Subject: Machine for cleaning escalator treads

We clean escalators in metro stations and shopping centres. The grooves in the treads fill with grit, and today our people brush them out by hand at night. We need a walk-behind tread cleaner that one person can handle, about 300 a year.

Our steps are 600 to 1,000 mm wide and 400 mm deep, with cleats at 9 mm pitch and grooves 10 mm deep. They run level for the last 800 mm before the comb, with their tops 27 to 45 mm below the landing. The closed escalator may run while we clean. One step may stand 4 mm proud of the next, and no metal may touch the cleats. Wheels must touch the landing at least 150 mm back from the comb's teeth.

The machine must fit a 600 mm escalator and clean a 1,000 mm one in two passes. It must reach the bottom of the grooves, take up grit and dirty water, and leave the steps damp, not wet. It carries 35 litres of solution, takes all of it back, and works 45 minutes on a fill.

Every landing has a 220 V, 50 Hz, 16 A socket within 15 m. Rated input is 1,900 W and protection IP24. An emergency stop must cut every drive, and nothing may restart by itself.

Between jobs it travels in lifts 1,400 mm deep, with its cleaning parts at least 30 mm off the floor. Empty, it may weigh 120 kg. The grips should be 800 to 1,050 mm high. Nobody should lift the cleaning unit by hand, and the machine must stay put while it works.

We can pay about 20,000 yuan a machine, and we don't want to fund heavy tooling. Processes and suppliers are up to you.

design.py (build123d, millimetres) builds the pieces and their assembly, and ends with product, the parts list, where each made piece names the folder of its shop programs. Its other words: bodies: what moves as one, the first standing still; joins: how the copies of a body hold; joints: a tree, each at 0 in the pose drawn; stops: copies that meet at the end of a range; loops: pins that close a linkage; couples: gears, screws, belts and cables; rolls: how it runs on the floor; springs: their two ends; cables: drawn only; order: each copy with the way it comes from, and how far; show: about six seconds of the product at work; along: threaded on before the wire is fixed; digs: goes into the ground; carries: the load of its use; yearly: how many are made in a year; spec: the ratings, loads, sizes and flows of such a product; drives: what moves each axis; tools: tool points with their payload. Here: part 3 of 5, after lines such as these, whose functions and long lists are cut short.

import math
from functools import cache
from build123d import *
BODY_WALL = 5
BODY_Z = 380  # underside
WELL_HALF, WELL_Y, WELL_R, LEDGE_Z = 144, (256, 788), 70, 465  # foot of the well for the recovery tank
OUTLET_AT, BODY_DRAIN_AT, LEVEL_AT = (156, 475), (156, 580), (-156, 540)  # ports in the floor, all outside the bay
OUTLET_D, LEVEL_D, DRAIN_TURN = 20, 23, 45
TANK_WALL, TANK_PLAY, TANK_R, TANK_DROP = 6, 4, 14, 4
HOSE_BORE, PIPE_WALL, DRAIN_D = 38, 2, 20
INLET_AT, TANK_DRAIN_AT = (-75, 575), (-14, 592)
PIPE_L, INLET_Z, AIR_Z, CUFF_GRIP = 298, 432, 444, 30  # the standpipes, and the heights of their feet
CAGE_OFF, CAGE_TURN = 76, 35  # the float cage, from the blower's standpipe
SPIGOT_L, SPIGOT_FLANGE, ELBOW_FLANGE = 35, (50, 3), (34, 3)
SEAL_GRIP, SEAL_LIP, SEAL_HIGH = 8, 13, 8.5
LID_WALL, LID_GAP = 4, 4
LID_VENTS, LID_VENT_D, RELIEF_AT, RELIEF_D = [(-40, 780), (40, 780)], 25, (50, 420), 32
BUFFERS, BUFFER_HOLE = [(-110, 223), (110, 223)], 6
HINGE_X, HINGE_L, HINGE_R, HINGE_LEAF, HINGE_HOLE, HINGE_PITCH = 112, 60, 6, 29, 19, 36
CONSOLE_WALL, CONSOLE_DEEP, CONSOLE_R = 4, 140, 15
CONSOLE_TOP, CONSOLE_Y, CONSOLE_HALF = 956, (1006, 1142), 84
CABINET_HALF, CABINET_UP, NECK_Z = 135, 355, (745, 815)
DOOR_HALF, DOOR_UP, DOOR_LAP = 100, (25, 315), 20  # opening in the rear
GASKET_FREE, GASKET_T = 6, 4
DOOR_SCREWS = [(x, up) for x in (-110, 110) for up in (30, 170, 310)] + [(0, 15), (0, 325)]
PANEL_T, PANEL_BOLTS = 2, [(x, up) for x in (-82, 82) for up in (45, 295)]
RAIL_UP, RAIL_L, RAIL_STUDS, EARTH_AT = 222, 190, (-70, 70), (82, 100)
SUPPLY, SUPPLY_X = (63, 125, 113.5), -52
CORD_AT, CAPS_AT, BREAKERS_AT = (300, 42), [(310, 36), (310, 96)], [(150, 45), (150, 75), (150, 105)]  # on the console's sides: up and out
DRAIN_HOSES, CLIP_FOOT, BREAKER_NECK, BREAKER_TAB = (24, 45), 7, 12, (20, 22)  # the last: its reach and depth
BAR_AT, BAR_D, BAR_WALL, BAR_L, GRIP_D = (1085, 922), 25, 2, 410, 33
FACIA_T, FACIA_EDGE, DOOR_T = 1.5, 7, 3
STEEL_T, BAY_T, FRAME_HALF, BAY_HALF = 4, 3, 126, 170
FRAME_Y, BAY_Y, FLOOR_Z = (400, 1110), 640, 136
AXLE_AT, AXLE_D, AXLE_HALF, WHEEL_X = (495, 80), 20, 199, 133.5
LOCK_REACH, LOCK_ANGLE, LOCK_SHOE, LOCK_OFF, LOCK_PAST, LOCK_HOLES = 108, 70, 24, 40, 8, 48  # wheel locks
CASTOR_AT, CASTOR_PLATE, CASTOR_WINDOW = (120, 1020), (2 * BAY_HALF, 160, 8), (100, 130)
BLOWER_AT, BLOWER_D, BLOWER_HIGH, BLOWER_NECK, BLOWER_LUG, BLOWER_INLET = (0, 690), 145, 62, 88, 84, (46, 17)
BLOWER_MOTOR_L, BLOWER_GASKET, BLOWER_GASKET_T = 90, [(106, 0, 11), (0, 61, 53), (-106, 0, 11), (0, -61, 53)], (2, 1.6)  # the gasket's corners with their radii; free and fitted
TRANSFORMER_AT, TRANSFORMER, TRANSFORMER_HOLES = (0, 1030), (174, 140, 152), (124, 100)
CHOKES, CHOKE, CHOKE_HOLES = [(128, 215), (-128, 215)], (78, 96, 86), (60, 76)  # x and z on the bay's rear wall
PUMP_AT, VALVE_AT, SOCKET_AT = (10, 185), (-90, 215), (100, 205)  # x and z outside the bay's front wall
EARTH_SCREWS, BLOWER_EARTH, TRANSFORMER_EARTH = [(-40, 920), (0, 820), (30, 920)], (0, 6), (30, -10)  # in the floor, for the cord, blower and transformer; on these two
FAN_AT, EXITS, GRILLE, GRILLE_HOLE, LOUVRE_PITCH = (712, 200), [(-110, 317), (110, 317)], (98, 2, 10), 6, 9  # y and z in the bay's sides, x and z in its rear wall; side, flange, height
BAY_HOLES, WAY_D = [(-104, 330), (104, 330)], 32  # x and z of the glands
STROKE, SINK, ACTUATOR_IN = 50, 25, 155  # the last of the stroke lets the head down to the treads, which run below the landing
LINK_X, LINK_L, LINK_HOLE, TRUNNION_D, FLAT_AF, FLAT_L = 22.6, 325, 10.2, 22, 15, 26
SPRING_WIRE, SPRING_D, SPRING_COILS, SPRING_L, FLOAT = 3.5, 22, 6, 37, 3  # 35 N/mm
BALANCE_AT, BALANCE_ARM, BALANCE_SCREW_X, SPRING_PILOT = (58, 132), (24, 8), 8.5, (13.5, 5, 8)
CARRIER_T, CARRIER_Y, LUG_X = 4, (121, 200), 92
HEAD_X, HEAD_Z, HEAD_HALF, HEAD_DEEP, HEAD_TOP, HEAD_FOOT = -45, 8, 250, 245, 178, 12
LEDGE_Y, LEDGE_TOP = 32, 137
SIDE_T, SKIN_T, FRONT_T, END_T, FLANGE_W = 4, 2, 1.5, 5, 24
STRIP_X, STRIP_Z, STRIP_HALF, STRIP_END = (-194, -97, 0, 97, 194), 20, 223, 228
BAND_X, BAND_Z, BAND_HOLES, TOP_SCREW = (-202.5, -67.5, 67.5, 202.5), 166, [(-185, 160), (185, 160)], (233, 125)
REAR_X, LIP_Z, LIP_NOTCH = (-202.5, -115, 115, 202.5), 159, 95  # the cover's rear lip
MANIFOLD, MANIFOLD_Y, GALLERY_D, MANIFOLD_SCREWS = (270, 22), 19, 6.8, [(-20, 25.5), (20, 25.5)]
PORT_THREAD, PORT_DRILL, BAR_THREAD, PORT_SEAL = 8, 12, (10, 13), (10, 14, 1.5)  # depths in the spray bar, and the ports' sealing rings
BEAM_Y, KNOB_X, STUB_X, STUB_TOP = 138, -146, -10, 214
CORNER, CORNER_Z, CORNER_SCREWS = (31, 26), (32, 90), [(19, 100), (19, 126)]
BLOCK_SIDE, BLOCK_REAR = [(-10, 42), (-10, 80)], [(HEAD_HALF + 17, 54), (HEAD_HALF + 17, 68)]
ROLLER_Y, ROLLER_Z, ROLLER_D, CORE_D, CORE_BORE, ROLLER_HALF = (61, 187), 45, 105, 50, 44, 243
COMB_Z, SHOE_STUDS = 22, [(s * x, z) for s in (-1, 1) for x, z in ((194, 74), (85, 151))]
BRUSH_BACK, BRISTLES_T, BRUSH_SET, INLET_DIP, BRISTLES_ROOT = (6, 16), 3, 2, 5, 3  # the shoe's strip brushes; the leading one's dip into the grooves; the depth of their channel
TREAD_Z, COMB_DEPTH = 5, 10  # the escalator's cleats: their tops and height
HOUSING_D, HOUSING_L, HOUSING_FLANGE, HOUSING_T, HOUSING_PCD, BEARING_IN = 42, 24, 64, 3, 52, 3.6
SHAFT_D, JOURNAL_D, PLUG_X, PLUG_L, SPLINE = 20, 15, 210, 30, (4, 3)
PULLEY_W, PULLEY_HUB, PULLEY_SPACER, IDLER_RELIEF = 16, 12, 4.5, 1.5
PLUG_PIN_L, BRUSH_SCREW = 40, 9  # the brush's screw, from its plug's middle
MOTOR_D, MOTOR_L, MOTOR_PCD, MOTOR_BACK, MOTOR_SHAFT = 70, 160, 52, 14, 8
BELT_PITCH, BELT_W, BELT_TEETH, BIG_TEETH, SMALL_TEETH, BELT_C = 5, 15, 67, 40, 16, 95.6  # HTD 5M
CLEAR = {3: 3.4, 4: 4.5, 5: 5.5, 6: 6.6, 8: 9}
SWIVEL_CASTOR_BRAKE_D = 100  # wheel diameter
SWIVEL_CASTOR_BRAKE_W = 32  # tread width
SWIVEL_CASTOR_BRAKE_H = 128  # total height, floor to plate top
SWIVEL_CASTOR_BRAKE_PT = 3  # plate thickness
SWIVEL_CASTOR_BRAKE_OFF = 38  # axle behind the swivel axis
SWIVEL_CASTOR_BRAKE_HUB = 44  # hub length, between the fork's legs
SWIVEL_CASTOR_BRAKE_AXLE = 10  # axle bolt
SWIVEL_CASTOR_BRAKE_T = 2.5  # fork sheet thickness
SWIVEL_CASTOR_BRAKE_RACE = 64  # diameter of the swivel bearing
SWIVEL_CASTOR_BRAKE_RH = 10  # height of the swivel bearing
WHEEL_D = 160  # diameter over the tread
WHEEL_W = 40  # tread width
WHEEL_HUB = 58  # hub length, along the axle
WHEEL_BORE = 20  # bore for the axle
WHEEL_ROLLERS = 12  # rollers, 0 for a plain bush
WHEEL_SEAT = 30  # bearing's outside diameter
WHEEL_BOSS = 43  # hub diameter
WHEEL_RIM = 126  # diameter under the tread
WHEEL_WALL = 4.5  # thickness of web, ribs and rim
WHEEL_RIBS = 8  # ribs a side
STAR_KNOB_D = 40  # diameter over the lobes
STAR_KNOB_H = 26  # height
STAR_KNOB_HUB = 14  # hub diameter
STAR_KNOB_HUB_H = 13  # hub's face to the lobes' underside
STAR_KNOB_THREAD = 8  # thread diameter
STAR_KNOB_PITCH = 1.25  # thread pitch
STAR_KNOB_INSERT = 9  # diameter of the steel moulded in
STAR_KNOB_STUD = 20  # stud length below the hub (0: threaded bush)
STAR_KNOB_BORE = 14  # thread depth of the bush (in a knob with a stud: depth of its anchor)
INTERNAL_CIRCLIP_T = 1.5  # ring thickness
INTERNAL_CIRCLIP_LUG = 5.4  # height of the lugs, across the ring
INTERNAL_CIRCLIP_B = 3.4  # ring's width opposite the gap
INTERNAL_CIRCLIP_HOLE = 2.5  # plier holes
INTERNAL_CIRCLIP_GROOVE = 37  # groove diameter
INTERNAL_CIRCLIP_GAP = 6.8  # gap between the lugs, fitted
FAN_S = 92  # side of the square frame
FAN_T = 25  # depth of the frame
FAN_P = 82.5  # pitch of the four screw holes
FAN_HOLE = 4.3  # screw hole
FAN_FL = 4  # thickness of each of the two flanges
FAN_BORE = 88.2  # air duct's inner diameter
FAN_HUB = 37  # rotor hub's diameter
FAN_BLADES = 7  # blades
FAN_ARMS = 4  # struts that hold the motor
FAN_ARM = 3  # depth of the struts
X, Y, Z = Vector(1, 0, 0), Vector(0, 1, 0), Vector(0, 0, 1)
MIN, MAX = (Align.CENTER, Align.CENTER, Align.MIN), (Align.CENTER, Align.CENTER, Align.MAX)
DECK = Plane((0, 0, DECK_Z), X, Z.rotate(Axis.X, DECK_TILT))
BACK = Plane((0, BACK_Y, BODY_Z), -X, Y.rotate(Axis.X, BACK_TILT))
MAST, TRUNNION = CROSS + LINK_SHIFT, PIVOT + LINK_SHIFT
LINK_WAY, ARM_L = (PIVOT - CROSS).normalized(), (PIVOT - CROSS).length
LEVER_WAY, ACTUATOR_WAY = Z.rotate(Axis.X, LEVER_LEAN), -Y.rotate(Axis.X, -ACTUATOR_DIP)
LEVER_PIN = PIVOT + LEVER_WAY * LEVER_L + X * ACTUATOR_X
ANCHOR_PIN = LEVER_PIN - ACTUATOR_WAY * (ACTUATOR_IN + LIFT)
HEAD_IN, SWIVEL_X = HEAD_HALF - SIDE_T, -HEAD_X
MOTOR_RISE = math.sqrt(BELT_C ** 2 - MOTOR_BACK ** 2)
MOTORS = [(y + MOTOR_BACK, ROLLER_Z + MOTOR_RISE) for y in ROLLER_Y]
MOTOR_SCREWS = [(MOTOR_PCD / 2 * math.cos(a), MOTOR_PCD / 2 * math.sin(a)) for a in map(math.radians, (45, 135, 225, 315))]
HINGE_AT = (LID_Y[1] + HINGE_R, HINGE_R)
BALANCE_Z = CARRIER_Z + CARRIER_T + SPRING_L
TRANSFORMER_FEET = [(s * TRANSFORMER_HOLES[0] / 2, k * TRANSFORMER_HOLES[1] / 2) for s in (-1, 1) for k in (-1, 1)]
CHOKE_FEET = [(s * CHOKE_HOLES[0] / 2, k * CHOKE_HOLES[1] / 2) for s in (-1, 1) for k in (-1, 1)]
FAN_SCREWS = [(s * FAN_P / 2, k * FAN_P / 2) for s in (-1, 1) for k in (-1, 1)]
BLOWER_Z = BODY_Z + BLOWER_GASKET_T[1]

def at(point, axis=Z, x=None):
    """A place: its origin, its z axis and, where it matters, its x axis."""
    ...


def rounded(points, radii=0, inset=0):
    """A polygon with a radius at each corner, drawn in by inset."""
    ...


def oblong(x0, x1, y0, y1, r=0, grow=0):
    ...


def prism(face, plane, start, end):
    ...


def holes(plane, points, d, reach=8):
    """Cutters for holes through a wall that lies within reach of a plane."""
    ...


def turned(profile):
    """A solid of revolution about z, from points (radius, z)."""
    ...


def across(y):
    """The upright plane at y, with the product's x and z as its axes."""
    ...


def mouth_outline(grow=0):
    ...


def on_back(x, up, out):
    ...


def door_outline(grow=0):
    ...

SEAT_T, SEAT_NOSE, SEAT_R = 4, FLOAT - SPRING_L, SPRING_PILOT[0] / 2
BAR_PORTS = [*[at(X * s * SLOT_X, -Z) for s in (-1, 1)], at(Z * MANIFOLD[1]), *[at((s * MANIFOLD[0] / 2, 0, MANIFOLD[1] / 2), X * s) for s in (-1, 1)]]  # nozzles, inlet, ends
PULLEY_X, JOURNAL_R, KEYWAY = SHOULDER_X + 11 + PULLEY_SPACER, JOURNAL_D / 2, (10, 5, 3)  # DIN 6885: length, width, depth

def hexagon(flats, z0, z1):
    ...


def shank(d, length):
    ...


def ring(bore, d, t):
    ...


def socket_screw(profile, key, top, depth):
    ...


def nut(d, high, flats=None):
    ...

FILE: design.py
def make_swivel_castor_brake_fork():
    top, axle = -SWIVEL_CASTOR_BRAKE_PT - SWIVEL_CASTOR_BRAKE_RH, SWIVEL_CASTOR_BRAKE_D / 2 - SWIVEL_CASTOR_BRAKE_H
    with BuildPart() as fork:
        with BuildSketch(Plane.YZ):  # bent sheet: a crown and two legs
            with Locations((0, top - SWIVEL_CASTOR_BRAKE_H)):
                RectangleRounded(SWIVEL_CASTOR_BRAKE_HUB + 2 * SWIVEL_CASTOR_BRAKE_T, 2 * SWIVEL_CASTOR_BRAKE_H, 2.5 * SWIVEL_CASTOR_BRAKE_T)
                RectangleRounded(SWIVEL_CASTOR_BRAKE_HUB, 2 * SWIVEL_CASTOR_BRAKE_H - 2 * SWIVEL_CASTOR_BRAKE_T, 1.5 * SWIVEL_CASTOR_BRAKE_T, mode=Mode.SUBTRACT)
        extrude(amount=2 * SWIVEL_CASTOR_BRAKE_D, both=True)
        with BuildSketch(Plane.XZ):  # outline from the side
            with Locations((-SWIVEL_CASTOR_BRAKE_OFF, axle)):
                Circle(1.3 * SWIVEL_CASTOR_BRAKE_AXLE)
            with Locations((0, top - SWIVEL_CASTOR_BRAKE_RH / 2)):
                Rectangle(SWIVEL_CASTOR_BRAKE_RACE, SWIVEL_CASTOR_BRAKE_RH)
            with Locations((-SWIVEL_CASTOR_BRAKE_OFF - 0.2 * SWIVEL_CASTOR_BRAKE_D, axle + 0.49 * SWIVEL_CASTOR_BRAKE_D + 6)):
                Circle(5)
            make_hull()
        extrude(amount=SWIVEL_CASTOR_BRAKE_D, both=True, mode=Mode.INTERSECT)
        with Locations((-SWIVEL_CASTOR_BRAKE_RACE / 2 - SWIVEL_CASTOR_BRAKE_D, 0, top)):  # the crown is open above the pedal
            Box(2 * SWIVEL_CASTOR_BRAKE_D, SWIVEL_CASTOR_BRAKE_HUB, 6 * SWIVEL_CASTOR_BRAKE_T, mode=Mode.SUBTRACT)
        with Locations((0, 0, top)):  # lower ball race
            Cone(SWIVEL_CASTOR_BRAKE_RACE / 2, 0.46 * SWIVEL_CASTOR_BRAKE_RACE, 0.5 * SWIVEL_CASTOR_BRAKE_RH, align=(Align.CENTER, Align.CENTER, Align.MIN))
        with Locations((0, 0, top)):
            Cylinder(SWIVEL_CASTOR_BRAKE_AXLE / 2 + 1.1, 3 * SWIVEL_CASTOR_BRAKE_RH, mode=Mode.SUBTRACT)
        with Locations(Location((-SWIVEL_CASTOR_BRAKE_OFF, 0, axle), (90, 0, 0))):
            Cylinder(SWIVEL_CASTOR_BRAKE_AXLE / 2, SWIVEL_CASTOR_BRAKE_HUB + 2 * SWIVEL_CASTOR_BRAKE_T + 1.6 * SWIVEL_CASTOR_BRAKE_AXLE)
        for side in (-1, 1):  # bolt head and nut
            with BuildSketch(Plane((-SWIVEL_CASTOR_BRAKE_OFF, side * (SWIVEL_CASTOR_BRAKE_HUB / 2 + SWIVEL_CASTOR_BRAKE_T), axle), (1, 0, 0), (0, side, 0))):
                RegularPolygon(0.8 * SWIVEL_CASTOR_BRAKE_AXLE, 6, major_radius=False)
            extrude(amount=0.65 * SWIVEL_CASTOR_BRAKE_AXLE)
        with Locations(Location((-SWIVEL_CASTOR_BRAKE_OFF - 0.2 * SWIVEL_CASTOR_BRAKE_D, 0, axle + 0.49 * SWIVEL_CASTOR_BRAKE_D + 6), (90, 0, 0))):
            Cylinder(2.5, SWIVEL_CASTOR_BRAKE_HUB + 2 * SWIVEL_CASTOR_BRAKE_T + 2)  # the pedal's rivet
    return fork.part


def make_swivel_castor_brake_wheel():
    with BuildPart() as wheel:
        with Locations(Location((-SWIVEL_CASTOR_BRAKE_OFF, 0, SWIVEL_CASTOR_BRAKE_D / 2 - SWIVEL_CASTOR_BRAKE_H), (90, 0, 0))):
            Cylinder(SWIVEL_CASTOR_BRAKE_D / 2, SWIVEL_CASTOR_BRAKE_W)
        fillet(wheel.edges().filter_by(GeomType.CIRCLE), 0.16 * SWIVEL_CASTOR_BRAKE_W)
        for side in (-1, 1):
            with Locations(Location((-SWIVEL_CASTOR_BRAKE_OFF, side * SWIVEL_CASTOR_BRAKE_W / 2, SWIVEL_CASTOR_BRAKE_D / 2 - SWIVEL_CASTOR_BRAKE_H), (90, 0, 0))):
                Cylinder(0.38 * SWIVEL_CASTOR_BRAKE_D, 0.06 * SWIVEL_CASTOR_BRAKE_W, mode=Mode.SUBTRACT)  # the rim lies in from the tread
                Cylinder(0.33 * SWIVEL_CASTOR_BRAKE_D, 0.6 * SWIVEL_CASTOR_BRAKE_W, mode=Mode.SUBTRACT)
        with Locations(Location((-SWIVEL_CASTOR_BRAKE_OFF, 0, SWIVEL_CASTOR_BRAKE_D / 2 - SWIVEL_CASTOR_BRAKE_H), (90, 0, 0))):
            Cylinder(0.9 * SWIVEL_CASTOR_BRAKE_AXLE + 2, SWIVEL_CASTOR_BRAKE_HUB - 0.4)
            Cylinder(SWIVEL_CASTOR_BRAKE_AXLE / 2 + 0.1, 2 * SWIVEL_CASTOR_BRAKE_HUB, mode=Mode.SUBTRACT)
    return wheel.part


def make_swivel_castor_brake_pedal():
    x, z = -SWIVEL_CASTOR_BRAKE_OFF - 0.2 * SWIVEL_CASTOR_BRAKE_D, 0.99 * SWIVEL_CASTOR_BRAKE_D - SWIVEL_CASTOR_BRAKE_H + 6  # its rivet in the fork
    tip = -SWIVEL_CASTOR_BRAKE_OFF - SWIVEL_CASTOR_BRAKE_D / 2 - 22.7
    with BuildPart() as pedal:
        with BuildSketch(Plane.XZ):
            with Locations((x, z)):
                Circle(4)
            with Locations((x - 0.18 * SWIVEL_CASTOR_BRAKE_D, z - 2)):
                Circle(1.3)
            make_hull()
        extrude(amount=SWIVEL_CASTOR_BRAKE_HUB / 2 - 0.4, both=True)
        with BuildSketch(Plane.XZ):  # tread plate for the foot
            with Locations((x - 0.18 * SWIVEL_CASTOR_BRAKE_D, z - 2), (tip, z - 0.1 * SWIVEL_CASTOR_BRAKE_D)):
                Circle(1.3)
            make_hull()
        extrude(amount=SWIVEL_CASTOR_BRAKE_HUB / 2 - 0.4, both=True)
        with Locations(Location((x, 0, z), (90, 0, 0))):
            Cylinder(2.6, 2 * SWIVEL_CASTOR_BRAKE_HUB, mode=Mode.SUBTRACT)
    return pedal.part


def make_wheel_centre():
    inside = WHEEL_RIM / 2 - WHEEL_WALL
    with BuildPart() as centre:
        with Locations((0, 0, WHEEL_HUB / 2)):
            Cylinder(WHEEL_RIM / 2, WHEEL_W)
            Cylinder(inside, WHEEL_W, mode=Mode.SUBTRACT)
            Cylinder(inside + 0.1, WHEEL_WALL)  # web
            with PolarLocations((inside + WHEEL_BOSS / 2) / 2, WHEEL_RIBS):
                Box(inside - WHEEL_BOSS / 2 + 2, WHEEL_WALL * 0.8, WHEEL_W * 0.75)
            Cylinder(WHEEL_BOSS / 2, WHEEL_HUB)
            Cylinder(WHEEL_SEAT / 2, WHEEL_HUB, mode=Mode.SUBTRACT)
    return centre.part


def make_wheel_tread():
    with BuildPart() as tread:
        with Locations((0, 0, WHEEL_HUB / 2)):
            Cylinder(WHEEL_D / 2, WHEEL_W)
            fillet(tread.edges(), WHEEL_W * 0.16)
            Cylinder(WHEEL_RIM / 2, WHEEL_W, mode=Mode.SUBTRACT)
    return tread.part


def make_wheel_bearing():
    deep = 1.5 if WHEEL_ROLLERS else 0  # the rollers' ends show in a groove
    middle, r = (WHEEL_SEAT + WHEEL_BORE) / 4, (WHEEL_SEAT - WHEEL_BORE) / 4 - 0.6
    with BuildPart() as bearing:
        with Locations((0, 0, WHEEL_HUB / 2)):
            Cylinder(WHEEL_SEAT / 2, WHEEL_HUB)
            if WHEEL_ROLLERS:
                Cylinder(middle + r, WHEEL_HUB, mode=Mode.SUBTRACT)
                Cylinder(middle + r, WHEEL_HUB - 2 * deep)
                with PolarLocations(middle, WHEEL_ROLLERS):
                    Cylinder(r, WHEEL_HUB - 1)
            Cylinder(WHEEL_BORE / 2, WHEEL_HUB, mode=Mode.SUBTRACT)
    return bearing.part

def make_star_knob_knob():
    with BuildPart() as knob:
        with BuildSketch(Plane.XY.offset(STAR_KNOB_HUB_H)) as star:
            Circle(STAR_KNOB_D / 2)
            with PolarLocations(STAR_KNOB_D * 0.56, 7):
                Circle(STAR_KNOB_D * 0.15, mode=Mode.SUBTRACT)
            fillet(star.vertices(), STAR_KNOB_D * 0.06)
        extrude(amount=STAR_KNOB_H - STAR_KNOB_HUB_H)
        with Locations((0, 0, STAR_KNOB_H - STAR_KNOB_D * 0.9)):
            Sphere(STAR_KNOB_D * 0.9, mode=Mode.INTERSECT)  # domed top
        fillet(knob.faces().sort_by(Axis.Z)[-1].edges(), STAR_KNOB_D * 0.03)
        Cylinder(STAR_KNOB_HUB / 2, STAR_KNOB_HUB_H, align=(Align.CENTER, Align.CENTER, Align.MIN))
        Cylinder(STAR_KNOB_INSERT / 2, STAR_KNOB_BORE + 1, align=(Align.CENTER, Align.CENTER, Align.MIN), mode=Mode.SUBTRACT)
    return knob.part


def make_star_knob_insert():
    with BuildPart() as insert:
        Cylinder(STAR_KNOB_INSERT / 2, STAR_KNOB_BORE + 1, align=(Align.CENTER, Align.CENTER, Align.MIN))
        if STAR_KNOB_STUD:
            Cylinder(STAR_KNOB_THREAD / 2, STAR_KNOB_STUD, align=(Align.CENTER, Align.CENTER, Align.MAX))
            chamfer(insert.edges().sort_by(Axis.Z)[0], STAR_KNOB_PITCH * 0.6)
        else:
            Cylinder(STAR_KNOB_THREAD / 2, STAR_KNOB_BORE, align=(Align.CENTER, Align.CENTER, Align.MIN), mode=Mode.SUBTRACT)
    return insert.part


def blind_grommet(hole, t):
    r = hole / 2
    return turned([(0, 1.5), (r + 1, 1.5), (r + 1.75, 0.8), (r + 1.75, 0), (r, 0), (r, -t), (r + 1, -t), (r, -t - 1), (r - 1.5, -t - 1), (r - 1.5, 0), (0, 0)])


def make_internal_circlip_ring():
    outer = INTERNAL_CIRCLIP_GROOVE / 2  # it presses on the groove's floor
    reach, across = outer - INTERNAL_CIRCLIP_LUG + INTERNAL_CIRCLIP_HOLE, INTERNAL_CIRCLIP_GAP / 2 + INTERNAL_CIRCLIP_HOLE  # a plier hole from the middle of the ring, and of the gap
    turn = math.asin(across / reach)
    with BuildPart() as ring:
        with BuildSketch() as flat:
            Circle(outer + INTERNAL_CIRCLIP_B)
            with Locations((0, -0.2 * INTERNAL_CIRCLIP_B)):
                Circle(outer - 0.8 * INTERNAL_CIRCLIP_B, mode=Mode.SUBTRACT)  # off centre: the ring thins towards its lugs
            with Locations(Location((0, 0, 0), (0, 0, math.degrees(turn)))):
                with Locations((-INTERNAL_CIRCLIP_GAP / 4, -outer)):
                    Rectangle(2 * INTERNAL_CIRCLIP_HOLE + INTERNAL_CIRCLIP_GAP / 2, 2 * INTERNAL_CIRCLIP_LUG)
            mirror(about=Plane.YZ)
            Circle(outer, mode=Mode.INTERSECT)
            Rectangle(INTERNAL_CIRCLIP_GAP, 2 * outer, align=(Align.CENTER, Align.MAX), mode=Mode.SUBTRACT)
            fillet(flat.vertices(), 0.2 * INTERNAL_CIRCLIP_B)
            with Locations(*[(side * across, -reach * math.cos(turn)) for side in (-1, 1)]):
                Circle(INTERNAL_CIRCLIP_HOLE / 2, mode=Mode.SUBTRACT)  # for the pliers
        extrude(amount=INTERNAL_CIRCLIP_T)
    return ring.part


def make_actuator_housing():
    """Its rear pin lies along y at the origin; the rod leaves along z, and the motor lies at -x."""
    with BuildPart() as housing:
        with BuildSketch(Plane.XY.offset(14)):
            with Locations((-19, 0)):
                SlotCenterToCenter(38, 44)
        extrude(amount=30)
        fillet(housing.edges().filter_by(Plane.XY), 2.5)
        Box(20, 20, 16, align=MIN)
        Cylinder(10, 20, rotation=(90, 0, 0))
        Cylinder(3.2, 30, rotation=(90, 0, 0), mode=Mode.SUBTRACT)
        with Locations((-38, 0, 44)):
            Cylinder(17, 58, align=MIN)
        with Locations(at((20, 0, 29), X)):
            Cylinder(5, 10, align=MIN)  # cable gland
        add(turned([(10.15, 44), (16.5, 44), (16.5, ACTUATOR_IN - 31), (18, ACTUATOR_IN - 31), (18, ACTUATOR_IN - 17), (10.15, ACTUATOR_IN - 17)]))
    return housing.part


def make_actuator_rod():
    with BuildPart() as rod:
        add(turned([(0, 44), (10, 44), (10, ACTUATOR_IN + 8), (8, ACTUATOR_IN + 10), (0, ACTUATOR_IN + 10)]))
        with Locations((0, 0, ACTUATOR_IN)):
            Cylinder(3.2, 30, rotation=(90, 0, 0), mode=Mode.SUBTRACT)
    return rod.part


def make_motor_stator():
    with BuildPart() as stator:
        r = MOTOR_D / 2
        add(turned([(4.03, 2), (12.5, 2), (12.5, 0), (r, 0), (r, -14), (r - 1, -14), (r - 1, 22 - MOTOR_L), (r, 22 - MOTOR_L), (r, 3 - MOTOR_L), (r - 3, -MOTOR_L), (0, -MOTOR_L), (0, 6 - MOTOR_L),
                    (4.03, 6 - MOTOR_L), (4.03, 16 - MOTOR_L), (23, 16 - MOTOR_L), (23, -14), (4.03, -14)]))
        with Locations(MOTOR_SCREWS):
            Cylinder(2.5, 10, align=MAX, mode=Mode.SUBTRACT)
        with Locations((0, 0, -MOTOR_L)):
            with PolarLocations(22, 10):
                Box(12, 8, 6, mode=Mode.SUBTRACT)  # the fan's grille
        with Locations((0, 0, 18 - MOTOR_L)):
            with PolarLocations(r, 4, 45):
                Box(10, 24, 14, mode=Mode.SUBTRACT)  # and its outlets
    return stator.part


def make_motor_rotor():
    with BuildPart() as rotor:
        r = MOTOR_SHAFT / 2
        add(turned([(0, 22.5), (r - 0.5, 22.5), (r, 22), (r, -14.2), (8, -14.2), (8, -22), (22.4, -26), (22.4, 44 - MOTOR_L), (12, 38 - MOTOR_L), (12, 16.2 - MOTOR_L), (r, 16.2 - MOTOR_L), (r, 7 - MOTOR_L), (0, 7 - MOTOR_L)]))
        with Locations((r + 0.5, 0, 3)):
            Box(2, 8, 20, align=MIN, mode=Mode.SUBTRACT)  # flat for the set screw
    return rotor.part


BIG_R, SMALL_R = [n * BELT_PITCH / math.tau for n in (BIG_TEETH, SMALL_TEETH)]
BELT_ANGLE = math.asin((BIG_R - SMALL_R) / BELT_C)
BELT_LAND, BELT_BACK = 0.57, 1.17


def belt_point(s, h):
    """The point that lies s along the belt and h outside its pitch line; the big pulley is at the origin."""
    a, run = BELT_ANGLE, BELT_C * math.cos(BELT_ANGLE)
    wrap = SMALL_R * (math.pi - 2 * a)
    if s < run:
        return (BIG_R + h) * math.sin(a) + s * math.cos(a), (BIG_R + h) * math.cos(a) - s * math.sin(a)
    if s < run + wrap:
        t = math.pi / 2 - a - (s - run) / SMALL_R
        return BELT_C + (SMALL_R + h) * math.cos(t), (SMALL_R + h) * math.sin(t)
    if s < 2 * run + wrap:
        s -= run + wrap
        return BELT_C + (SMALL_R + h) * math.sin(a) - s * math.cos(a), -(SMALL_R + h) * math.cos(a) - s * math.sin(a)
    t = a - math.pi / 2 - (s - 2 * run - wrap) / BIG_R
    return (BIG_R + h) * math.cos(t), (BIG_R + h) * math.sin(t)


def make_belt():
    tooth = [(-1.55, 0), (-1, -1.4), (0, -1.9), (1, -1.4), (1.55, 0)]
    inside = [belt_point((k + 0.5) * BELT_PITCH + s, h - BELT_LAND) for k in range(BELT_TEETH) for s, h in tooth]
    a, b = belt_point(0, BELT_BACK), belt_point(BELT_C * math.cos(BELT_ANGLE), BELT_BACK)
    with BuildPart() as belt:
        with BuildSketch():
            with BuildLine():
                Line(a, b)
                ThreePointArc(b, (BELT_C + SMALL_R + BELT_BACK, 0), (b[0], -b[1]))
                Line((b[0], -b[1]), (a[0], -a[1]))
                ThreePointArc((a[0], -a[1]), (-BIG_R - BELT_BACK, 0), a)
            make_face()
            add(rounded(inside), mode=Mode.SUBTRACT)
        extrude(amount=BELT_W / 2, both=True)
    return belt.part


def toothed(teeth, centre, tooth, start, end):
    """A pulley's rim, turned so that the belt's tooth of that number lies in a groove."""
    r = teeth * BELT_PITCH / math.tau - BELT_LAND
    x, y = belt_point((tooth + 0.5) * BELT_PITCH, 0)
    phase = -math.degrees(math.atan2(y, x - centre) + math.atan2(MOTOR_RISE, MOTOR_BACK))
    with BuildPart() as wheel:
        with BuildSketch(Plane.XY.offset(start)):
            Circle(r)
            with PolarLocations(r - 0.5, teeth, phase):
                Circle(1.7, mode=Mode.SUBTRACT)
        extrude(amount=end - start)
    return wheel.part


def make_roller_pulley():
    with BuildPart() as pulley:
        add(toothed(BIG_TEETH, 0, 55, 0, PULLEY_W))
        Cylinder(JOURNAL_R + 0.01, 60, mode=Mode.SUBTRACT)
        with Locations((0, 0, PULLEY_HUB)):
            Cylinder(13, PULLEY_W, align=MIN, mode=Mode.SUBTRACT)  # room for the circlip
        with Locations((JOURNAL_R, 0, 0)):
            Box(4.6, 5.02, 60, mode=Mode.SUBTRACT)
    return pulley.part


def make_motor_pulley():
    """About the middle of its face."""
    with BuildPart() as pulley:
        add(toothed(SMALL_TEETH, BELT_C, 22, -PULLEY_W / 2, PULLEY_W / 2))
        with Locations([(0, 0, s * (PULLEY_W + 1) / 2) for s in (-1, 1)]):
            Cylinder(14, 1)
        Cylinder(MOTOR_SHAFT / 2 + 0.01, 60, mode=Mode.SUBTRACT)
        with Locations(at(Vector(), X)):
            Cylinder(2, 14, align=MIN, mode=Mode.SUBTRACT)
    return pulley.part


def make_roller_core():
    with BuildPart() as core:
        Cylinder(CORE_D / 2, 2 * ROLLER_HALF)
        Cylinder(CORE_BORE / 2, 2 * ROLLER_HALF, mode=Mode.SUBTRACT)
        with GridLocations(0, CORE_BORE + 1 - SPLINE[1], 1, 2):
            Box(SPLINE[0], SPLINE[1] + 1, 2 * PLUG_X + PLUG_L)
        add(holes(Plane.YZ.offset(CORE_D / 2), [(0, PLUG_X + BRUSH_SCREW)], CLEAR[4]), mode=Mode.SUBTRACT)
    return core.part


def make_roller_bristles():
    """Eight helical rows of tufts."""
    with BuildSketch(Plane.XY.offset(2 - ROLLER_HALF)) as rows:
        Circle(CORE_D / 2 + 1.5)
        with PolarLocations(0, 8, 22.5):
            Polygon((CORE_D / 2, -2.5), (ROLLER_D / 2 - 0.6, -7), (ROLLER_D / 2 - 0.6, 7), (CORE_D / 2, 2.5), align=None)
    with BuildPart() as bristles:
        add(Solid.extrude_linear_with_rotation(rows.sketch.face(), (0, 0, 0), Z * (2 * ROLLER_HALF - 4), 90))
        Cylinder(CORE_D / 2, 2 * ROLLER_HALF, mode=Mode.SUBTRACT)
        add(holes(Plane.YZ.offset(CORE_D / 2), [(0, PLUG_X + BRUSH_SCREW)], 8, 3), mode=Mode.SUBTRACT)
    return bristles.part


BLOCK = (CORNER[0] - 2 * SKIN_T, CORNER[1] - SKIN_T, CORNER_Z[1] - CORNER_Z[0])
BLOCK_HOLES = [*[(Vector(BLOCK[0] / 2, BLOCK[1] / 2 + y, z - CORNER_Z[0]), X) for y, z in BLOCK_SIDE],
               *[(Vector(x - HEAD_HALF - CORNER[0] / 2, BLOCK[1] / 2, z - CORNER_Z[0]), Y) for x, z in BLOCK_REAR]]


def make_corner_block():
    with BuildPart() as block:
        with BuildSketch():
            RectangleRounded(*BLOCK[:2], 2.5)
        extrude(amount=BLOCK[2])
        with Locations([at(*hole) for hole in BLOCK_HOLES]):
            Cylinder(2, 12, align=MAX, mode=Mode.SUBTRACT)
        Box(BLOCK[0] - 3, BLOCK[1] - 3, 6, align=MIN, mode=Mode.SUBTRACT)
    return block.part


def make_corner_bristles():
    with BuildPart() as bristles:
        Box(BLOCK[0] - 3, BLOCK[1] - 3, 6, align=MIN)
        with GridLocations(13, 11, 2, 2):
            Cone(6.2, 4.8, CORNER_Z[0], align=MAX)
    return bristles.part


def brush_back(half):
    """A strip brush of the shoe, about its studs; the slots set its height. Its bristles find the grooves wherever the machine is parked."""
    t, high = BRUSH_BACK
    with BuildPart() as back:
        with BuildSketch():
            Rectangle(2 * half, high)
            with Locations([(x, 0) for x in STRIP_X]):
                SlotCenterToCenter(2 * BRUSH_SET, CLEAR[4], rotation=90, mode=Mode.SUBTRACT)
        extrude(amount=t)
        add(brush_bristles(half, 0), mode=Mode.SUBTRACT)
    return back.part


def brush_bristles(half, dip):
    edge = -BRUSH_BACK[1] / 2
    with BuildPart() as bristles:
        with BuildSketch(Plane.XY.offset(BRUSH_BACK[0] / 2)):
            add([oblong(-half, half, TREAD_Z - dip - COMB_Z, edge), oblong(2 - half, half - 2, edge, edge + BRISTLES_ROOT)])
        extrude(amount=BRISTLES_T / 2, both=True)
    return bristles.part


SPRAY_DIP, TIP_Z, JET_Z = 35, 11, 16.5


def make_nozzle():
    """It is screwed tight on its sealing ring, wherever that leaves its hexagon."""
    with BuildPart() as nozzle:
        add(turned([(0, -8), (5, -8), (5, 0), (6, 0), (6, TIP_Z), (0, TIP_Z)]))
        add(hexagon(14, 0, 5))
        Cylinder(2, 40, mode=Mode.SUBTRACT)
    return nozzle.part


def make_nozzle_tip():
    """It turns freely until the cap is tight. Its fan leaves along y, through the front panel's slot, and wets half of the head's width ahead of it."""
    with BuildPart() as tip:
        add(turned([(2, TIP_Z), (5.4, TIP_Z), (5.4, TIP_Z + 1.5), (4.5, TIP_Z + 1.5), (4.5, 21), (3, 22.5), (0, 22.5), (0, JET_Z + 2), (2, JET_Z + 1)]))
        with Locations(at(Z * JET_Z, Y.rotate(Axis.X, SPRAY_DIP))):
            Cylinder(0.5, 10, align=MIN, mode=Mode.SUBTRACT)
            with Locations((0, 0, 4)):
                Box(14, 1.2, 5, align=MIN, mode=Mode.SUBTRACT)
    return tip.part


def make_nozzle_cap():
    with BuildPart() as cap:
        add(turned([(6, 6), (8, 6), (8, TIP_Z + 3), (4.6, TIP_Z + 3), (4.6, TIP_Z + 1.5), (6, TIP_Z + 1.5)]))
        with PolarLocations(8.3, 12):
            Cylinder(0.9, 40, mode=Mode.SUBTRACT)  # finger grip
    return cap.part


def make_bar_plug():
    return socket_screw([*shank(10, 8), (7, 0), (7, 2.5), (6.5, 3), (0, 3)], 5, 3, 5)


def barb(start, length=18):
    """Points of a hose tail for a bore of 6."""
    return [p for k in range(3) for p in ((3.5, start + k * length / 3), (2.8, start + (k + 1) * length / 3 - 0.01))]


def make_inlet_barb():
    with BuildPart() as fitting:
        add(turned([(0, -8), (5, -8), (5, 14.5), *barb(14.5), (0, 32.5)]))
        add(hexagon(14, 0, 14.5))
        Cylinder(2, 80, mode=Mode.SUBTRACT)
    return fitting.part


ELBOW_RISE, ELBOW_RUN, ELBOW_R, CUFF_D = 78, 40, 26, 46


def make_hose_elbow():
    with BuildPart() as elbow:
        with BuildLine():
            FilletPolyline((0, 0, 0), (0, 0, ELBOW_RISE), (ELBOW_RUN, 0, ELBOW_RISE), radius=ELBOW_R)
        with BuildSketch():
            Circle(CUFF_D / 2)
            Circle(HOSE_BORE / 2 - 1, mode=Mode.SUBTRACT)  # it is stretched over its pipe
        sweep()
    return elbow.part


def make_mouth_seal():
    """Grips the tank's wall round its mouth. Its limp lip follows the lid by 4 mm either way, and the vacuum draws it tight."""
    lip = lambda back: Solid.make_loft([(Pos(0, 0, z) * mouth_outline(grow - back)).outer_wire() for grow, z in ((3, 2), (SEAL_LIP, SEAL_HIGH))], ruled=True)
    with BuildPart() as seal:
        add(lip(0) - lip(2.5))
        extrude(mouth_outline(SEAL_GRIP), 2)
        extrude(mouth_outline(), -TANK_WALL)
        extrude(Plane.XY.offset(-TANK_WALL) * mouth_outline(2), -2)
        extrude(mouth_outline(-3), 12, both=True, mode=Mode.SUBTRACT)
    return seal.part


def make_relief_valve():
    """Its sprung disc lets air into the tank when hose or shoe is blocked."""
    r = RELIEF_D / 2
    with BuildPart() as valve:
        add(turned([(r - 3, -LID_WALL), (r, -LID_WALL), (r, 0), (r + 5, 0), (r + 5, 3), (r + 2, 3), (r + 2, 32), (0, 32), (0, 6), (r - 3, 6)]))
        with Locations((0, 0, 18)):
            with PolarLocations(r + 2, 6):
                Box(10, 9, 16, mode=Mode.SUBTRACT)
    return valve.part


def make_lid_buffer():
    r = BUFFER_HOLE / 2
    return turned([(0, LID_GAP), (6, LID_GAP), (7, 0), (r, 0), (r, -LID_WALL), (r + 0.8, -LID_WALL), (r - 1, -LID_WALL - 4), (0, -LID_WALL - 4)])


def make_cover_gasket():
    """The cover squeezes it by a third."""
    with BuildPart() as gasket:
        with BuildSketch():
            add(oblong(-DOOR_HALF - DOOR_LAP, DOOR_HALF + DOOR_LAP, DOOR_UP[0] - DOOR_LAP, DOOR_UP[1] + DOOR_LAP, 10))
            add(door_outline(), mode=Mode.SUBTRACT)
            with Locations(DOOR_SCREWS):
                Circle(CLEAR[5] / 2, mode=Mode.SUBTRACT)
        extrude(amount=GASKET_FREE)
    return gasket.part


def make_pipe_nipple():
    """Seals round the standpipe, which slides in it as the tank's floor gives."""
    pipe, tube_r = HOSE_BORE / 2, BLOWER_INLET[0] / 2
    return turned([(pipe + 1, 2), (tube_r + 3, 2), (tube_r + 3, 0), (tube_r + 0.2, 0), (tube_r + 0.2, -13), (pipe - 0.5, -13), (pipe - 0.5, -2)])


def make_blower():
    r, neck, inlet, top = BLOWER_D / 2, BLOWER_NECK / 2, BLOWER_INLET[0] / 2, BLOWER_HIGH + BLOWER_INLET[1]
    with BuildPart() as blower:
        add(turned([(0, -BLOWER_MOTOR_L), (25, -BLOWER_MOTOR_L), (neck, 15 - BLOWER_MOTOR_L), (neck, 0), (r, 0), (r, BLOWER_HIGH - 6), (r - 6, BLOWER_HIGH), (inlet + 1, BLOWER_HIGH), (inlet + 1, top), (inlet, top), (inlet, 40), (0, 40)]))
        with BuildSketch():
            SlotCenterToCenter(2 * BLOWER_LUG, 20)
            with GridLocations(2 * BLOWER_LUG, 0, 2, 1):
                Circle(CLEAR[6] / 2, mode=Mode.SUBTRACT)
        extrude(amount=4)
        with Locations((0, 0, 16)):
            with PolarLocations(r, 12, 15):
                Box(12, 22, 12, mode=Mode.SUBTRACT)  # exhaust
        with Locations((0, 0, -BLOWER_MOTOR_L)):
            with PolarLocations(34, 8, 22.5):
                Box(12, 16, 36, mode=Mode.SUBTRACT)  # the motor's air goes in here
        with Locations((0, 0, -26)):
            with PolarLocations(neck, 8, 22.5):
                Box(12, 18, 20, mode=Mode.SUBTRACT)  # and out here
        with Locations((*BLOWER_EARTH, -BLOWER_MOTOR_L)):
            Cylinder(2, 7, align=MIN, mode=Mode.SUBTRACT)
    return blower.part


def make_fan_frame():
    """Its outlet lies on z = 0."""
    with BuildPart() as frame:
        with BuildSketch(Plane.XY, Plane.XY.offset(FAN_T - FAN_FL)):
            RectangleRounded(FAN_S, FAN_S, (FAN_S - FAN_P) * 0.42)
        extrude(amount=FAN_FL)
        Cylinder(FAN_S / 2 - 0.2, FAN_T, align=MIN)
        Cylinder(FAN_BORE / 2, FAN_T, align=MIN, mode=Mode.SUBTRACT)
        Cylinder(FAN_HUB / 2, FAN_ARM, align=MIN)  # the motor's base
        with PolarLocations((FAN_HUB + FAN_BORE) / 4, FAN_ARMS):
            Box((FAN_BORE - FAN_HUB) / 2 + 1.5, 4.2, FAN_ARM, align=MIN)
        with Locations(FAN_SCREWS):
            Cylinder(FAN_HOLE / 2, FAN_T, align=MIN, mode=Mode.SUBTRACT)
    return frame.part


def make_fan_rotor():
    low, high = FAN_ARM + 0.4, FAN_T - 0.5
    tall, tip = high - low - 0.8, FAN_BORE / 2 - 1.2
    with BuildPart() as blade:
        for r, lean in ((FAN_HUB / 2 - 0.6, 48), (tip + 2, 28)):
            c, s = math.cos(math.radians(lean)), math.sin(math.radians(lean))
            half = tall / s / 2 * 0.94
            with BuildSketch(Plane((r, 0, (low + high) / 2), (0, c, s), (1, 0, 0))):
                with BuildLine():
                    ThreePointArc((-half, 0), (0, half * 0.14 + 1.1), (half, 0))
                    ThreePointArc((half, 0), (0, half * 0.14), (-half, 0))
                make_face()
        loft()
        with Locations((0, 0, low)):
            Cylinder(tip, high - low, align=MIN, mode=Mode.INTERSECT)
    with BuildPart() as rotor:
        with Locations((0, 0, low)):
            Cylinder(FAN_HUB / 2, high - low, align=MIN)
        fillet(rotor.edges().group_by(Axis.Z)[-1], 1.5)
        with PolarLocations(0, FAN_BLADES):
            add(blade.part)
    return rotor.part


def make_grille():
    """Its louvres overlap and shed splashes outward; y is up."""
    side, flange, high = GRILLE
    with BuildPart() as grille:
        with GridLocations(0, LOUVRE_PITCH, 1, 10):
            with Locations((0, 0, high / 2)):
                Box(side, 1.2, 2 * high, rotation=(45, 0, 0))
        Cylinder(FAN_BORE / 2 + 1, high, align=MIN, mode=Mode.INTERSECT)
        add(ring(FAN_BORE, FAN_S, high))
        with BuildSketch():
            RectangleRounded(side, side, 6)
            Circle(FAN_BORE / 2, mode=Mode.SUBTRACT)
            with Locations(FAN_SCREWS):
                Circle(GRILLE_HOLE / 2, mode=Mode.SUBTRACT)
        extrude(amount=flange)
    return grille.part


CAGE_L, BALL_D, BALL_RISE = 141, 56, 61.3
CAGE_RISE, CAGE_SOCKET, CAGE_NECK, CAGE_EARS = 48, 40, 44, (14, 28, 12)  # the outlet over the pipe's end; the socket's depth and outside; its ears' width, screw's reach and height


def make_float_cage():
    """The ball rises against the seat under its head. Its rigid neck leaves along x, and turns down into a slit socket, which a screw draws tight on the standpipe."""
    mouth, (wide, reach, high) = -CAGE_RISE - CAGE_SOCKET, CAGE_EARS
    with BuildPart() as cage:
        add(turned([(0, 23), (34, 23), (34, -CAGE_L), (0, -CAGE_L)]))
        for d, mode in ((CAGE_NECK, Mode.ADD), (HOSE_BORE - 2 * PIPE_WALL, Mode.SUBTRACT)):
            with BuildLine():
                FilletPolyline((0, 0, 0), (CAGE_OFF, 0, 0), (CAGE_OFF, 0, mouth), radius=ELBOW_R)
            with BuildSketch(Plane.YZ):
                Circle(d / 2)
            sweep(mode=mode)
        with Locations((CAGE_OFF, 0, mouth)):
            Box(wide, reach + high / 2, high, align=(Align.CENTER, Align.MIN, Align.MIN))
            Cylinder(HOSE_BORE / 2 + 0.05, CAGE_SOCKET, align=MIN, mode=Mode.SUBTRACT)
            Box(2, CAGE_NECK, CAGE_SOCKET - 10, align=(Align.CENTER, Align.MIN, Align.MIN), mode=Mode.SUBTRACT)
        with Locations(at((CAGE_OFF, reach, mouth + high / 2), X)):
            Cylinder(CLEAR[4] / 2, wide, mode=Mode.SUBTRACT)
        add(turned([(0, 20), (31, 20), (31, -20), (15, -20), (15, -24), (19, -28), (31, -28), (31, 3 - CAGE_L), (0, 3 - CAGE_L)]), mode=Mode.SUBTRACT)
        with Locations((0, 0, -86)):
            with PolarLocations(33, 8):
                Box(10, 14, 90, mode=Mode.SUBTRACT)
    return cage.part


def make_float_ball():
    with BuildPart() as ball:
        Sphere(BALL_D / 2)
    return ball.part


def hinge_leaf(knuckles, others, plane):
    with BuildPart() as leaf:
        add(prism(oblong(-HINGE_L / 2, HINGE_L / 2, 0, HINGE_LEAF, 3), plane, -HINGE_R, 3 - HINGE_R))
        for x0, x1 in others:
            add(Solid.make_cylinder(HINGE_R + 0.8, x1 - x0 + 0.4, Plane.YZ.offset(x0 - 0.2)), mode=Mode.SUBTRACT)
        for x0, x1 in knuckles:
            add(Solid.make_cylinder(HINGE_R - 0.01, x1 - x0, Plane.YZ.offset(x0)))
        add(holes(plane, [(s * HINGE_PITCH / 2, HINGE_HOLE) for s in (-1, 1)], CLEAR[5]), mode=Mode.SUBTRACT)
    return leaf.part


OUTER_KNUCKLES, INNER_KNUCKLE = [(-HINGE_L / 2, -10.2), (10.2, HINGE_L / 2)], [(-10, 10)]


def make_hinge_base():
    with BuildPart() as base:
        add(hinge_leaf(OUTER_KNUCKLES, INNER_KNUCKLE, Plane.XY))
        Cylinder(3, HINGE_L, rotation=(0, 90, 0))
    return base.part


def make_hinge_flap():
    with BuildPart() as flap:
        add(hinge_leaf(INNER_KNUCKLE, OUTER_KNUCKLES, Plane((0, 0, 0), -X, Y)))
        Cylinder(3, HINGE_L, rotation=(0, 90, 0), mode=Mode.SUBTRACT)
    return flap.part


STRAINER_TAIL, STRAINER_HEAD, ELBOW_TAIL = (45, 18), 34, (45, 22)  # reach and drop of the hose tails


def make_outlet_strainer():
    """Its tail lies along x; its tap shuts the tank while the bowl is off."""
    with BuildPart() as head:
        add(turned([(6, -6), (OUTLET_D / 2, -6), (OUTLET_D / 2, 0), (19, 0), (19, STRAINER_HEAD - 8), (15, STRAINER_HEAD - 8), (15, STRAINER_HEAD), (6, STRAINER_HEAD)]))
        with Locations(at(Z * STRAINER_TAIL[1], X)):
            add(turned([(2, 17), (5, 17), (5, 27), *barb(27), (2, STRAINER_TAIL[0])]))
        with Locations(at(Z * 14, Y)):
            Cylinder(5, 24, align=MIN)
            with Locations((0, 0, 24)):
                Box(24, 5, 8, align=MIN)
    return head.part


def make_strainer_bowl():
    return turned([(15, 0), (19, 0), (19, 12), (17, 14), (17, 42), (14, 45), (0, 45), (0, 43), (15, 42)])


def make_drain_elbow():
    """Its tail lies along x."""
    reach, drop = ELBOW_TAIL
    with BuildPart() as elbow:
        with BuildLine():
            FilletPolyline((0, 0, -BODY_WALL), (0, 0, drop), (reach, 0, drop), radius=14)
        with BuildSketch(Plane.XY.offset(-BODY_WALL)):
            Circle(DRAIN_D / 2)
            Circle(DRAIN_D / 2 - PIPE_WALL, mode=Mode.SUBTRACT)
        sweep()
        add(ring(DRAIN_D - 1, *ELBOW_FLANGE))
    return elbow.part


def make_level_switch():
    return turned([(0, -70), (9, -70), (9, -35), (4, -35), (4, -8), (LEVEL_D / 2, -8), (LEVEL_D / 2, 0), (15, 0), (15, 4), (6, 4), (6, 12), (0, 12)])


def make_pump():
    with BuildPart() as pump:
        with BuildSketch():
            RectangleRounded(76, 52, 6)
            with GridLocations(60, 36, 2, 2):
                Circle(CLEAR[4] / 2, mode=Mode.SUBTRACT)
        extrude(amount=4)
        Box(30, 52, 16, align=MIN)
        with Locations((0, -6, 35)):
            Cylinder(23, 76, rotation=(90, 0, 0))
        extrude(across(32) * oblong(-30, 30, 5, 65, 10), 34, dir=Y)
        with Locations((-18, 48, 64), (18, 48, 64)):
            add(turned([(2, 0), (5, 0), (5, 6), *barb(6), (2, 24)]))
    return pump.part


def make_valve():
    with BuildPart() as valve:
        with BuildSketch():
            RectangleRounded(54, 24, 4)
            with GridLocations(42, 0, 2, 1):
                Circle(CLEAR[4] / 2, mode=Mode.SUBTRACT)
        extrude(amount=2)
        Box(24, 34, 26, align=MIN)
        with Locations((0, 0, 26)):
            Box(28, 30, 34, align=MIN)
        with Locations([at((0, s * 16, 15), Y * s) for s in (-1, 1)]):
            add(turned([(2, 0), (5, 0), (5, 2), *barb(2), (2, 20)]))
    return valve.part


def make_transformer():
    wide, deep, high = TRANSFORMER
    with BuildPart() as transformer:
        with BuildSketch():
            RectangleRounded(wide - 24, deep - 16, 5)
            with Locations(TRANSFORMER_FEET):
                Circle(4, mode=Mode.SUBTRACT)
        extrude(amount=9)
        with Locations((0, 0, 7)):
            Box(wide, 76, high - 7, align=MIN)  # core
        extrude(across(0) * oblong(-56, 56, 36, high - 29, 10), deep / 2, both=True)  # windings
        with Locations((*TRANSFORMER_EARTH, high)):
            Cylinder(2, 7, align=MAX, mode=Mode.SUBTRACT)
    return transformer.part


def make_choke():
    wide, high, deep = CHOKE
    with BuildPart() as choke:
        with BuildSketch():
            RectangleRounded(wide, high, 4)
            with Locations(CHOKE_FEET):
                Circle(2.5, mode=Mode.SUBTRACT)
        extrude(amount=8)
        with Locations((0, 0, 8)):
            Box(45, high, deep - 8, align=MIN)  # core
        extrude(Plane.YZ * oblong(-32, 32, 22, deep - 14, 8), wide / 2, both=True)  # winding
    return choke.part


def make_head_socket():
    return turned([(0, -14), (10, -14), (10, 0), (14, 0), (14, 3), (9, 3), (9, 15), (0, 15)])


def make_head_plug():
    return turned([(9, 0), (13, 0), (13, 18), (11, 18), (11, 44), (7, 56), (0, 56), (0, 12.5), (9, 12.5)])


LOCK_X, LOCK_W = WHEEL_X + WHEEL_HUB / 2, 30


def make_lock_base():
    """It stands on the chassis side, with its pin along z."""
    near = LOCK_X - LOCK_W / 2 - FRAME_HALF - STEEL_T - 0.1
    with BuildPart() as base:
        with BuildSketch():
            SlotCenterToCenter(LOCK_HOLES, 18)
            with GridLocations(LOCK_HOLES, 0, 2, 1):
                Circle(3, mode=Mode.SUBTRACT)
        extrude(amount=8)
        add(turned([(0, 8), (8, 8), (8, near), (5, near), (5, near + LOCK_W + 0.2), (8, near + LOCK_W + 0.2), (8, near + LOCK_W + 2.2), (0, near + LOCK_W + 2.2)]))
    return base.part


def make_lock_lever():
    """Its shoe lies along x and sinks 2 mm into the tyre; rolling toward the escalator presses it onto its stop past centre. The rear pedal locks, the front one frees."""
    with BuildPart() as lever:
        with BuildSketch():
            Circle(11)
            for reach, wide, angle in ((LOCK_SHOE, 12, 0), (70, 8, -120), (70, 8, 120)):
                with PolarLocations(reach / 2, 1, angle):
                    SlotCenterToCenter(reach, wide)
            Circle(5.05, mode=Mode.SUBTRACT)
        extrude(amount=LOCK_W / 2, both=True)
    return lever.part


def make_rectifier():
    with BuildPart() as bridge:
        Box(28.6, 28.6, 11, align=MIN)
        Cylinder(2.7, 30, mode=Mode.SUBTRACT)
        with GridLocations(18, 18, 2, 2):
            Box(6.3, 0.8, 22, align=MIN)
    return bridge.part


def make_junction_block():
    with BuildPart() as block:
        with BuildSketch():
            RectangleRounded(50, 34, 4)
            Circle(CLEAR[4] / 2, mode=Mode.SUBTRACT)
        extrude(amount=16)
    return block.part


def make_din_rail():
    """Top hat 35 x 7.5, EN 60715."""
    right = [(13.5, 0), (13.5, 6.5), (17.5, 6.5), (17.5, 7.5), (12.5, 7.5), (12.5, 1)]
    with BuildPart() as rail:
        extrude(Plane.YZ * rounded(right + [(-y, z) for y, z in right[::-1]]), RAIL_L / 2, both=True)
        add(holes(Plane.XY, [(x, 0) for x in RAIL_STUDS], CLEAR[4]), mode=Mode.SUBTRACT)
    return rail.part


MODULE_HALF = 42


def on_rail(width, right):
    """A housing that snaps on the rail; right is half of its outline from the side."""
    right = [(17.5, 7.5), (17.5, 6.5), (16.5, 6.5), (17.5, 3), *right]
    return prism(rounded(right + [(-y, z) for y, z in right[::-1]]), Plane.YZ, 0.1 - width / 2, width / 2 - 0.1)


def module(width):
    with BuildPart() as device:
        add(on_rail(width, [(MODULE_HALF, 3), (MODULE_HALF, 50), (22.5, 50), (22.5, 66)]))
        with Locations((0, 0, 50)):
            with GridLocations(9, 64, int(width / 9), 2):
                Cylinder(3, 10, mode=Mode.SUBTRACT)  # terminal screws
    return device.part


def make_power_supply():
    wide, high, deep = SUPPLY
    with BuildPart() as supply:
        add(on_rail(wide, [(high / 2, 3), (high / 2, 3 + deep)]))
        with Locations((0, 0, 3 + deep)):
            with GridLocations(9, high - 14, 4, 2):
                Cylinder(3, 10, mode=Mode.SUBTRACT)  # terminal screws
    return supply.part


def make_breaker():
    """Its neck and reset button stand through the console's side; its tabs lie along x."""
    reach, deep = BREAKER_TAB
    with BuildPart() as breaker:
        with Locations((0, 0, -CONSOLE_WALL)):
            Box(28, 14, 24, align=MAX)
        with Locations((0, 0, -deep)):
            Box(2 * reach, 6.3, 0.8)
        add(turned([(0, -CONSOLE_WALL), (BREAKER_NECK / 2, -CONSOLE_WALL), (BREAKER_NECK / 2, 6), (3, 6), (3, 12), (0, 12)]))
    return breaker.part


def make_breaker_boot():
    """It is the breaker's nut, and the button is pressed through it."""
    r = BREAKER_NECK / 2
    with BuildPart() as boot:
        add(nut(BREAKER_NECK, 5, 16))
        add(turned([(r, 5), (r + 1.5, 5), (r, 17), (r - 2, 19), (0, 19), (0, 18), (r - 1, 17), (r, 7)]))
    return boot.part


def panel_switch(d, bezel, high, deep, body):
    return turned([(0, high), (bezel / 2 - 1, high), (bezel / 2, high - 1), (bezel / 2, 0), (d / 2, 0), (d / 2, -12), (body / 2, -12), (body / 2, -deep), (0, -deep)])


def make_lit_button():
    with BuildPart() as button:
        add(panel_switch(19, 22, 3, 34, 17))
        with Locations((0, 0, 1)):
            Cylinder(8, 3, align=MIN, mode=Mode.SUBTRACT)
    return button.part


def make_lift_toggle():
    with BuildPart() as toggle:
        with Locations((0, 0, -FACIA_T)):
            Box(13, 12.5, 14, align=MAX)
        add(turned([(0, -FACIA_T), (3, -FACIA_T), (3, 7), (1.5, 7), (2.4, 24), (0, 25)]))
    return toggle.part


def make_stop_button():
    with BuildPart() as button:
        add(panel_switch(22, 29.5, 11, 45, 20))
        add(turned([(0, 11), (9, 11), (9, 20), (20, 22), (20, 33), (14, 39), (0, 39)]))
    return button.part


def make_key_switch():
    with BuildPart() as switch:
        add(panel_switch(22, 30, 9, 45, 20))
        extrude(Plane.YZ * rounded([(-4, 9), (4, 9), (11, 22), (11, 40), (-11, 40), (-11, 22)], [0, 0, 3, 6, 6, 3]), 1.2, both=True)
    return switch.part


def make_grip():
    r, length = BAR_D / 2 - 0.5, BAR_L / 2 - CONSOLE_HALF
    return turned([(r, 0), (20, 0), (20, 5), (GRIP_D / 2 - 1, 8), (GRIP_D / 2, length / 2), (GRIP_D / 2 - 1, length), (r, length + 3), (0, length + 3), (0, length), (r, length)])


CAP_FOOT, PLUG_BODY = 20, (85, 36)


def drain_cap(d):
    """A hose's cuff with its tethered cap: it stands above the water in the tanks, and is carried to the drain shut."""
    r = d / 2
    return turned([(r - 3, -CAP_FOOT), (r, -CAP_FOOT), (r, 12), (r + 3, 14), (r + 3, 55), (r + 5, 55), (r + 5, 73), (r + 3, 75), (0, 75), (0, 71), (r - 3, 71)])


def hose_clip(d):
    r = d / 2 - 0.2
    with BuildPart() as clip:
        with BuildSketch(Plane.XZ):
            Rectangle(16, 10, align=(Align.CENTER, Align.MIN))
            with Locations((0, CLIP_FOOT + d / 2)):
                Circle(r + 2)
                Circle(r, mode=Mode.SUBTRACT)
                Rectangle(d * 5 / 6, d, align=(Align.CENTER, Align.MIN), mode=Mode.SUBTRACT)
            with Locations((0, 3)):
                Rectangle(11, 10, align=(Align.CENTER, Align.MIN), mode=Mode.SUBTRACT)
        extrude(amount=8, both=True)
        Cylinder(CLEAR[5] / 2, 10, mode=Mode.SUBTRACT)
    return clip.part


def make_mains_plug():
    """Three flat pins, GB 1002 for 16 A. Its residual-current trip guards the wet cord too, and is tested and reset by two buttons."""
    with BuildPart() as plug:
        extrude(rounded([(-25, 0), (25, 0), (25, 20 - PLUG_BODY[0]), (9, -PLUG_BODY[0]), (-9, -PLUG_BODY[0]), (-25, 20 - PLUG_BODY[0])], 3), PLUG_BODY[1])
        with Locations((0, -30, PLUG_BODY[1])):
            with GridLocations(22, 0, 2, 1):
                Cylinder(6, 2, align=MIN)
        with BuildSketch(Plane((0, 0, PLUG_BODY[1] / 2), -X, Y)):
            with PolarLocations(11.1, 3, 90):
                Rectangle(8.1, 1.8)
        extrude(amount=19)
    return plug.part


# Places

HEAD, LID = Pos(HEAD_X, 0, HEAD_Z), DECK.offset(LID_GAP).location
SIDES = (-1, 1)
PANEL = BACK.offset(CONSOLE_WALL + PANEL_T)
ACTUATOR = at(ANCHOR_PIN, ACTUATOR_WAY, X.cross(ACTUATOR_WAY))
LINK_EYE = MAST + X * LINK_X

CASTORS = [at((s * CASTOR_AT[0], CASTOR_AT[1], SWIVEL_CASTOR_BRAKE_H), Z, -Y) for s in SIDES]
WHEELS = [at((s * WHEEL_X, *AXLE_AT), X * s) for s in SIDES]
ROLLERS = [HEAD * at((0, y, ROLLER_Z), X) for y in ROLLER_Y]
MOTOR_FACES = [HEAD * at((-HEAD_IN, y, z), -X) for y, z in MOTORS]
HOUSINGS = [HEAD * at((s * (HEAD_HALF + HOUSING_T), y, ROLLER_Z), X * s, Y * s) for s in SIDES for y in ROLLER_Y]
HINGES = [DECK.location * Pos(s * HINGE_X, *HINGE_AT) for s in SIDES]
CAGE_WAY = -Y.rotate(Axis.Z, CAGE_TURN)
ELBOWS = [HEAD * at((STUB_X, BEAM_Y, HEAD_TOP + CARRIER_T + 2), Z, Y), at((*INLET_AT, LEDGE_Z - 6), -Z, -Y), at((*INLET_AT, INLET_Z + PIPE_L - CUFF_GRIP), Z, -Y)]
CAGE = at(Vector(*BLOWER_AT, AIR_Z + PIPE_L + CAGE_RISE) + CAGE_WAY * CAGE_OFF, Z, -CAGE_WAY)
CAGE_SCREW = CAGE * at((CAGE_OFF + CAGE_EARS[0] / 2, CAGE_EARS[1], CAGE_EARS[2] / 2 - CAGE_RISE - CAGE_SOCKET), X)
CAPS = [at(on_back(-CABINET_HALF, *p), X, BACK.z_dir) for p in CAPS_AT]
CUFFS = [p * at(Z * (CLIP_FOOT + d / 2), Y) for p, d in zip(CAPS, DRAIN_HOSES)]
BREAKERS = [at(on_back(CABINET_HALF, *p), -X, BACK.y_dir) for p in BREAKERS_AT]
BAY_FRONT, BAY_REAR = across(BAY_Y), across(FRAME_Y[1] - BAY_T)
PUMP, VALVE, SOCKET = [BAY_FRONT.location * Pos(*p) for p in (PUMP_AT, VALVE_AT, SOCKET_AT)]
STRAINER, DRAIN_ELBOW = at((*OUTLET_AT, BODY_Z), -Z, Y), at((*BODY_DRAIN_AT, BODY_Z), -Z, X.rotate(Axis.Z, DRAIN_TURN))
CORD_GLAND = at(on_back(CABINET_HALF, *CORD_AT), -X)
PLUG = at((63, 1290, 0), Z, -Y)
BALANCE = [Vector(*BALANCE_AT, z) for z in (BALANCE_Z - SPRING_L, BALANCE_Z)]
SPRAY_BAR = HEAD * Pos(0, MANIFOLD_Y, LEDGE_TOP + FRONT_T)
FITTINGS = [SPRAY_BAR * port * Pos(0, 0, PORT_SEAL[2]) for port in BAR_PORTS]
CORNER_BRUSH = HEAD * Pos(HEAD_HALF + CORNER[0] / 2, -BLOCK[1] / 2, CORNER_Z[0])
KNOB = HEAD * Pos(KNOB_X, BEAM_Y, HEAD_TOP + CARRIER_T)
FLOOR_TOP, SEAT = FLOOR_Z + BAY_T, FLAT_AF / 2
BLOWER, TRANSFORMER_FOOT = Pos(*BLOWER_AT, BLOWER_Z), Pos(*TRANSFORMER_AT, FLOOR_TOP)
FANS = [at((s * (BAY_HALF - FAN_T), *FAN_AT), X * s, Y * s) for s in SIDES]
GRILLES = [*[fan * Pos(0, 0, FAN_T + BAY_T) for fan in FANS], *[at((x, FRAME_Y[1], z), Y, -X) for x, z in EXITS]]
WALL_GLANDS = [BAY_FRONT.location * Pos(*p) for p in BAY_HOLES]
EARTHS = [*[at((*p, FLOOR_TOP), Z, -Y) for p in EARTH_SCREWS], BLOWER * at((*BLOWER_EARTH, -BLOWER_MOTOR_L), -Z, Y), TRANSFORMER_FOOT * at((*TRANSFORMER_EARTH, TRANSFORMER[2]), Z, -Y)]
SEAT_BACK = SEAT + 2 + SPRING_L + SEAT_T
FORK_PINS = [ANCHOR_PIN, LEVER_PIN]


def on(plane, points, lift=0):
    return [plane.location * Pos(*p, lift) for p in points]


def mirrored(point, x, way=1):
    """A pair of places on an axis across the machine, x from its middle, facing out."""
    return [at(Vector(point) + X * s * x, X * s * way) for s in SIDES]


def on_link(s, way=1):
    return at(LINK_EYE + LINK_WAY * s, LINK_WAY * way, X)


def by_trunnion(gap):
    return [on_link(ARM_L + s * gap, s) for s in SIDES]


def facing(y, way, points):
    """Places on the head's upright plane at y."""
    return [HEAD * at((x, y, z), Y * way) for x, z in points]


def beside(x, way, points):
    return [HEAD * at((x, y, z), X * way) for y, z in points]


def upright(y):
    """For a flat piece of the head that is drawn in x and z, and whose rear face lies at y."""
    return facing(y, -1, [(0, 0)])[0]


BAND_SCREWS, REAR_SCREWS = [[(x, BAND_Z) for x in xs] for xs in (BAND_X, REAR_X)]
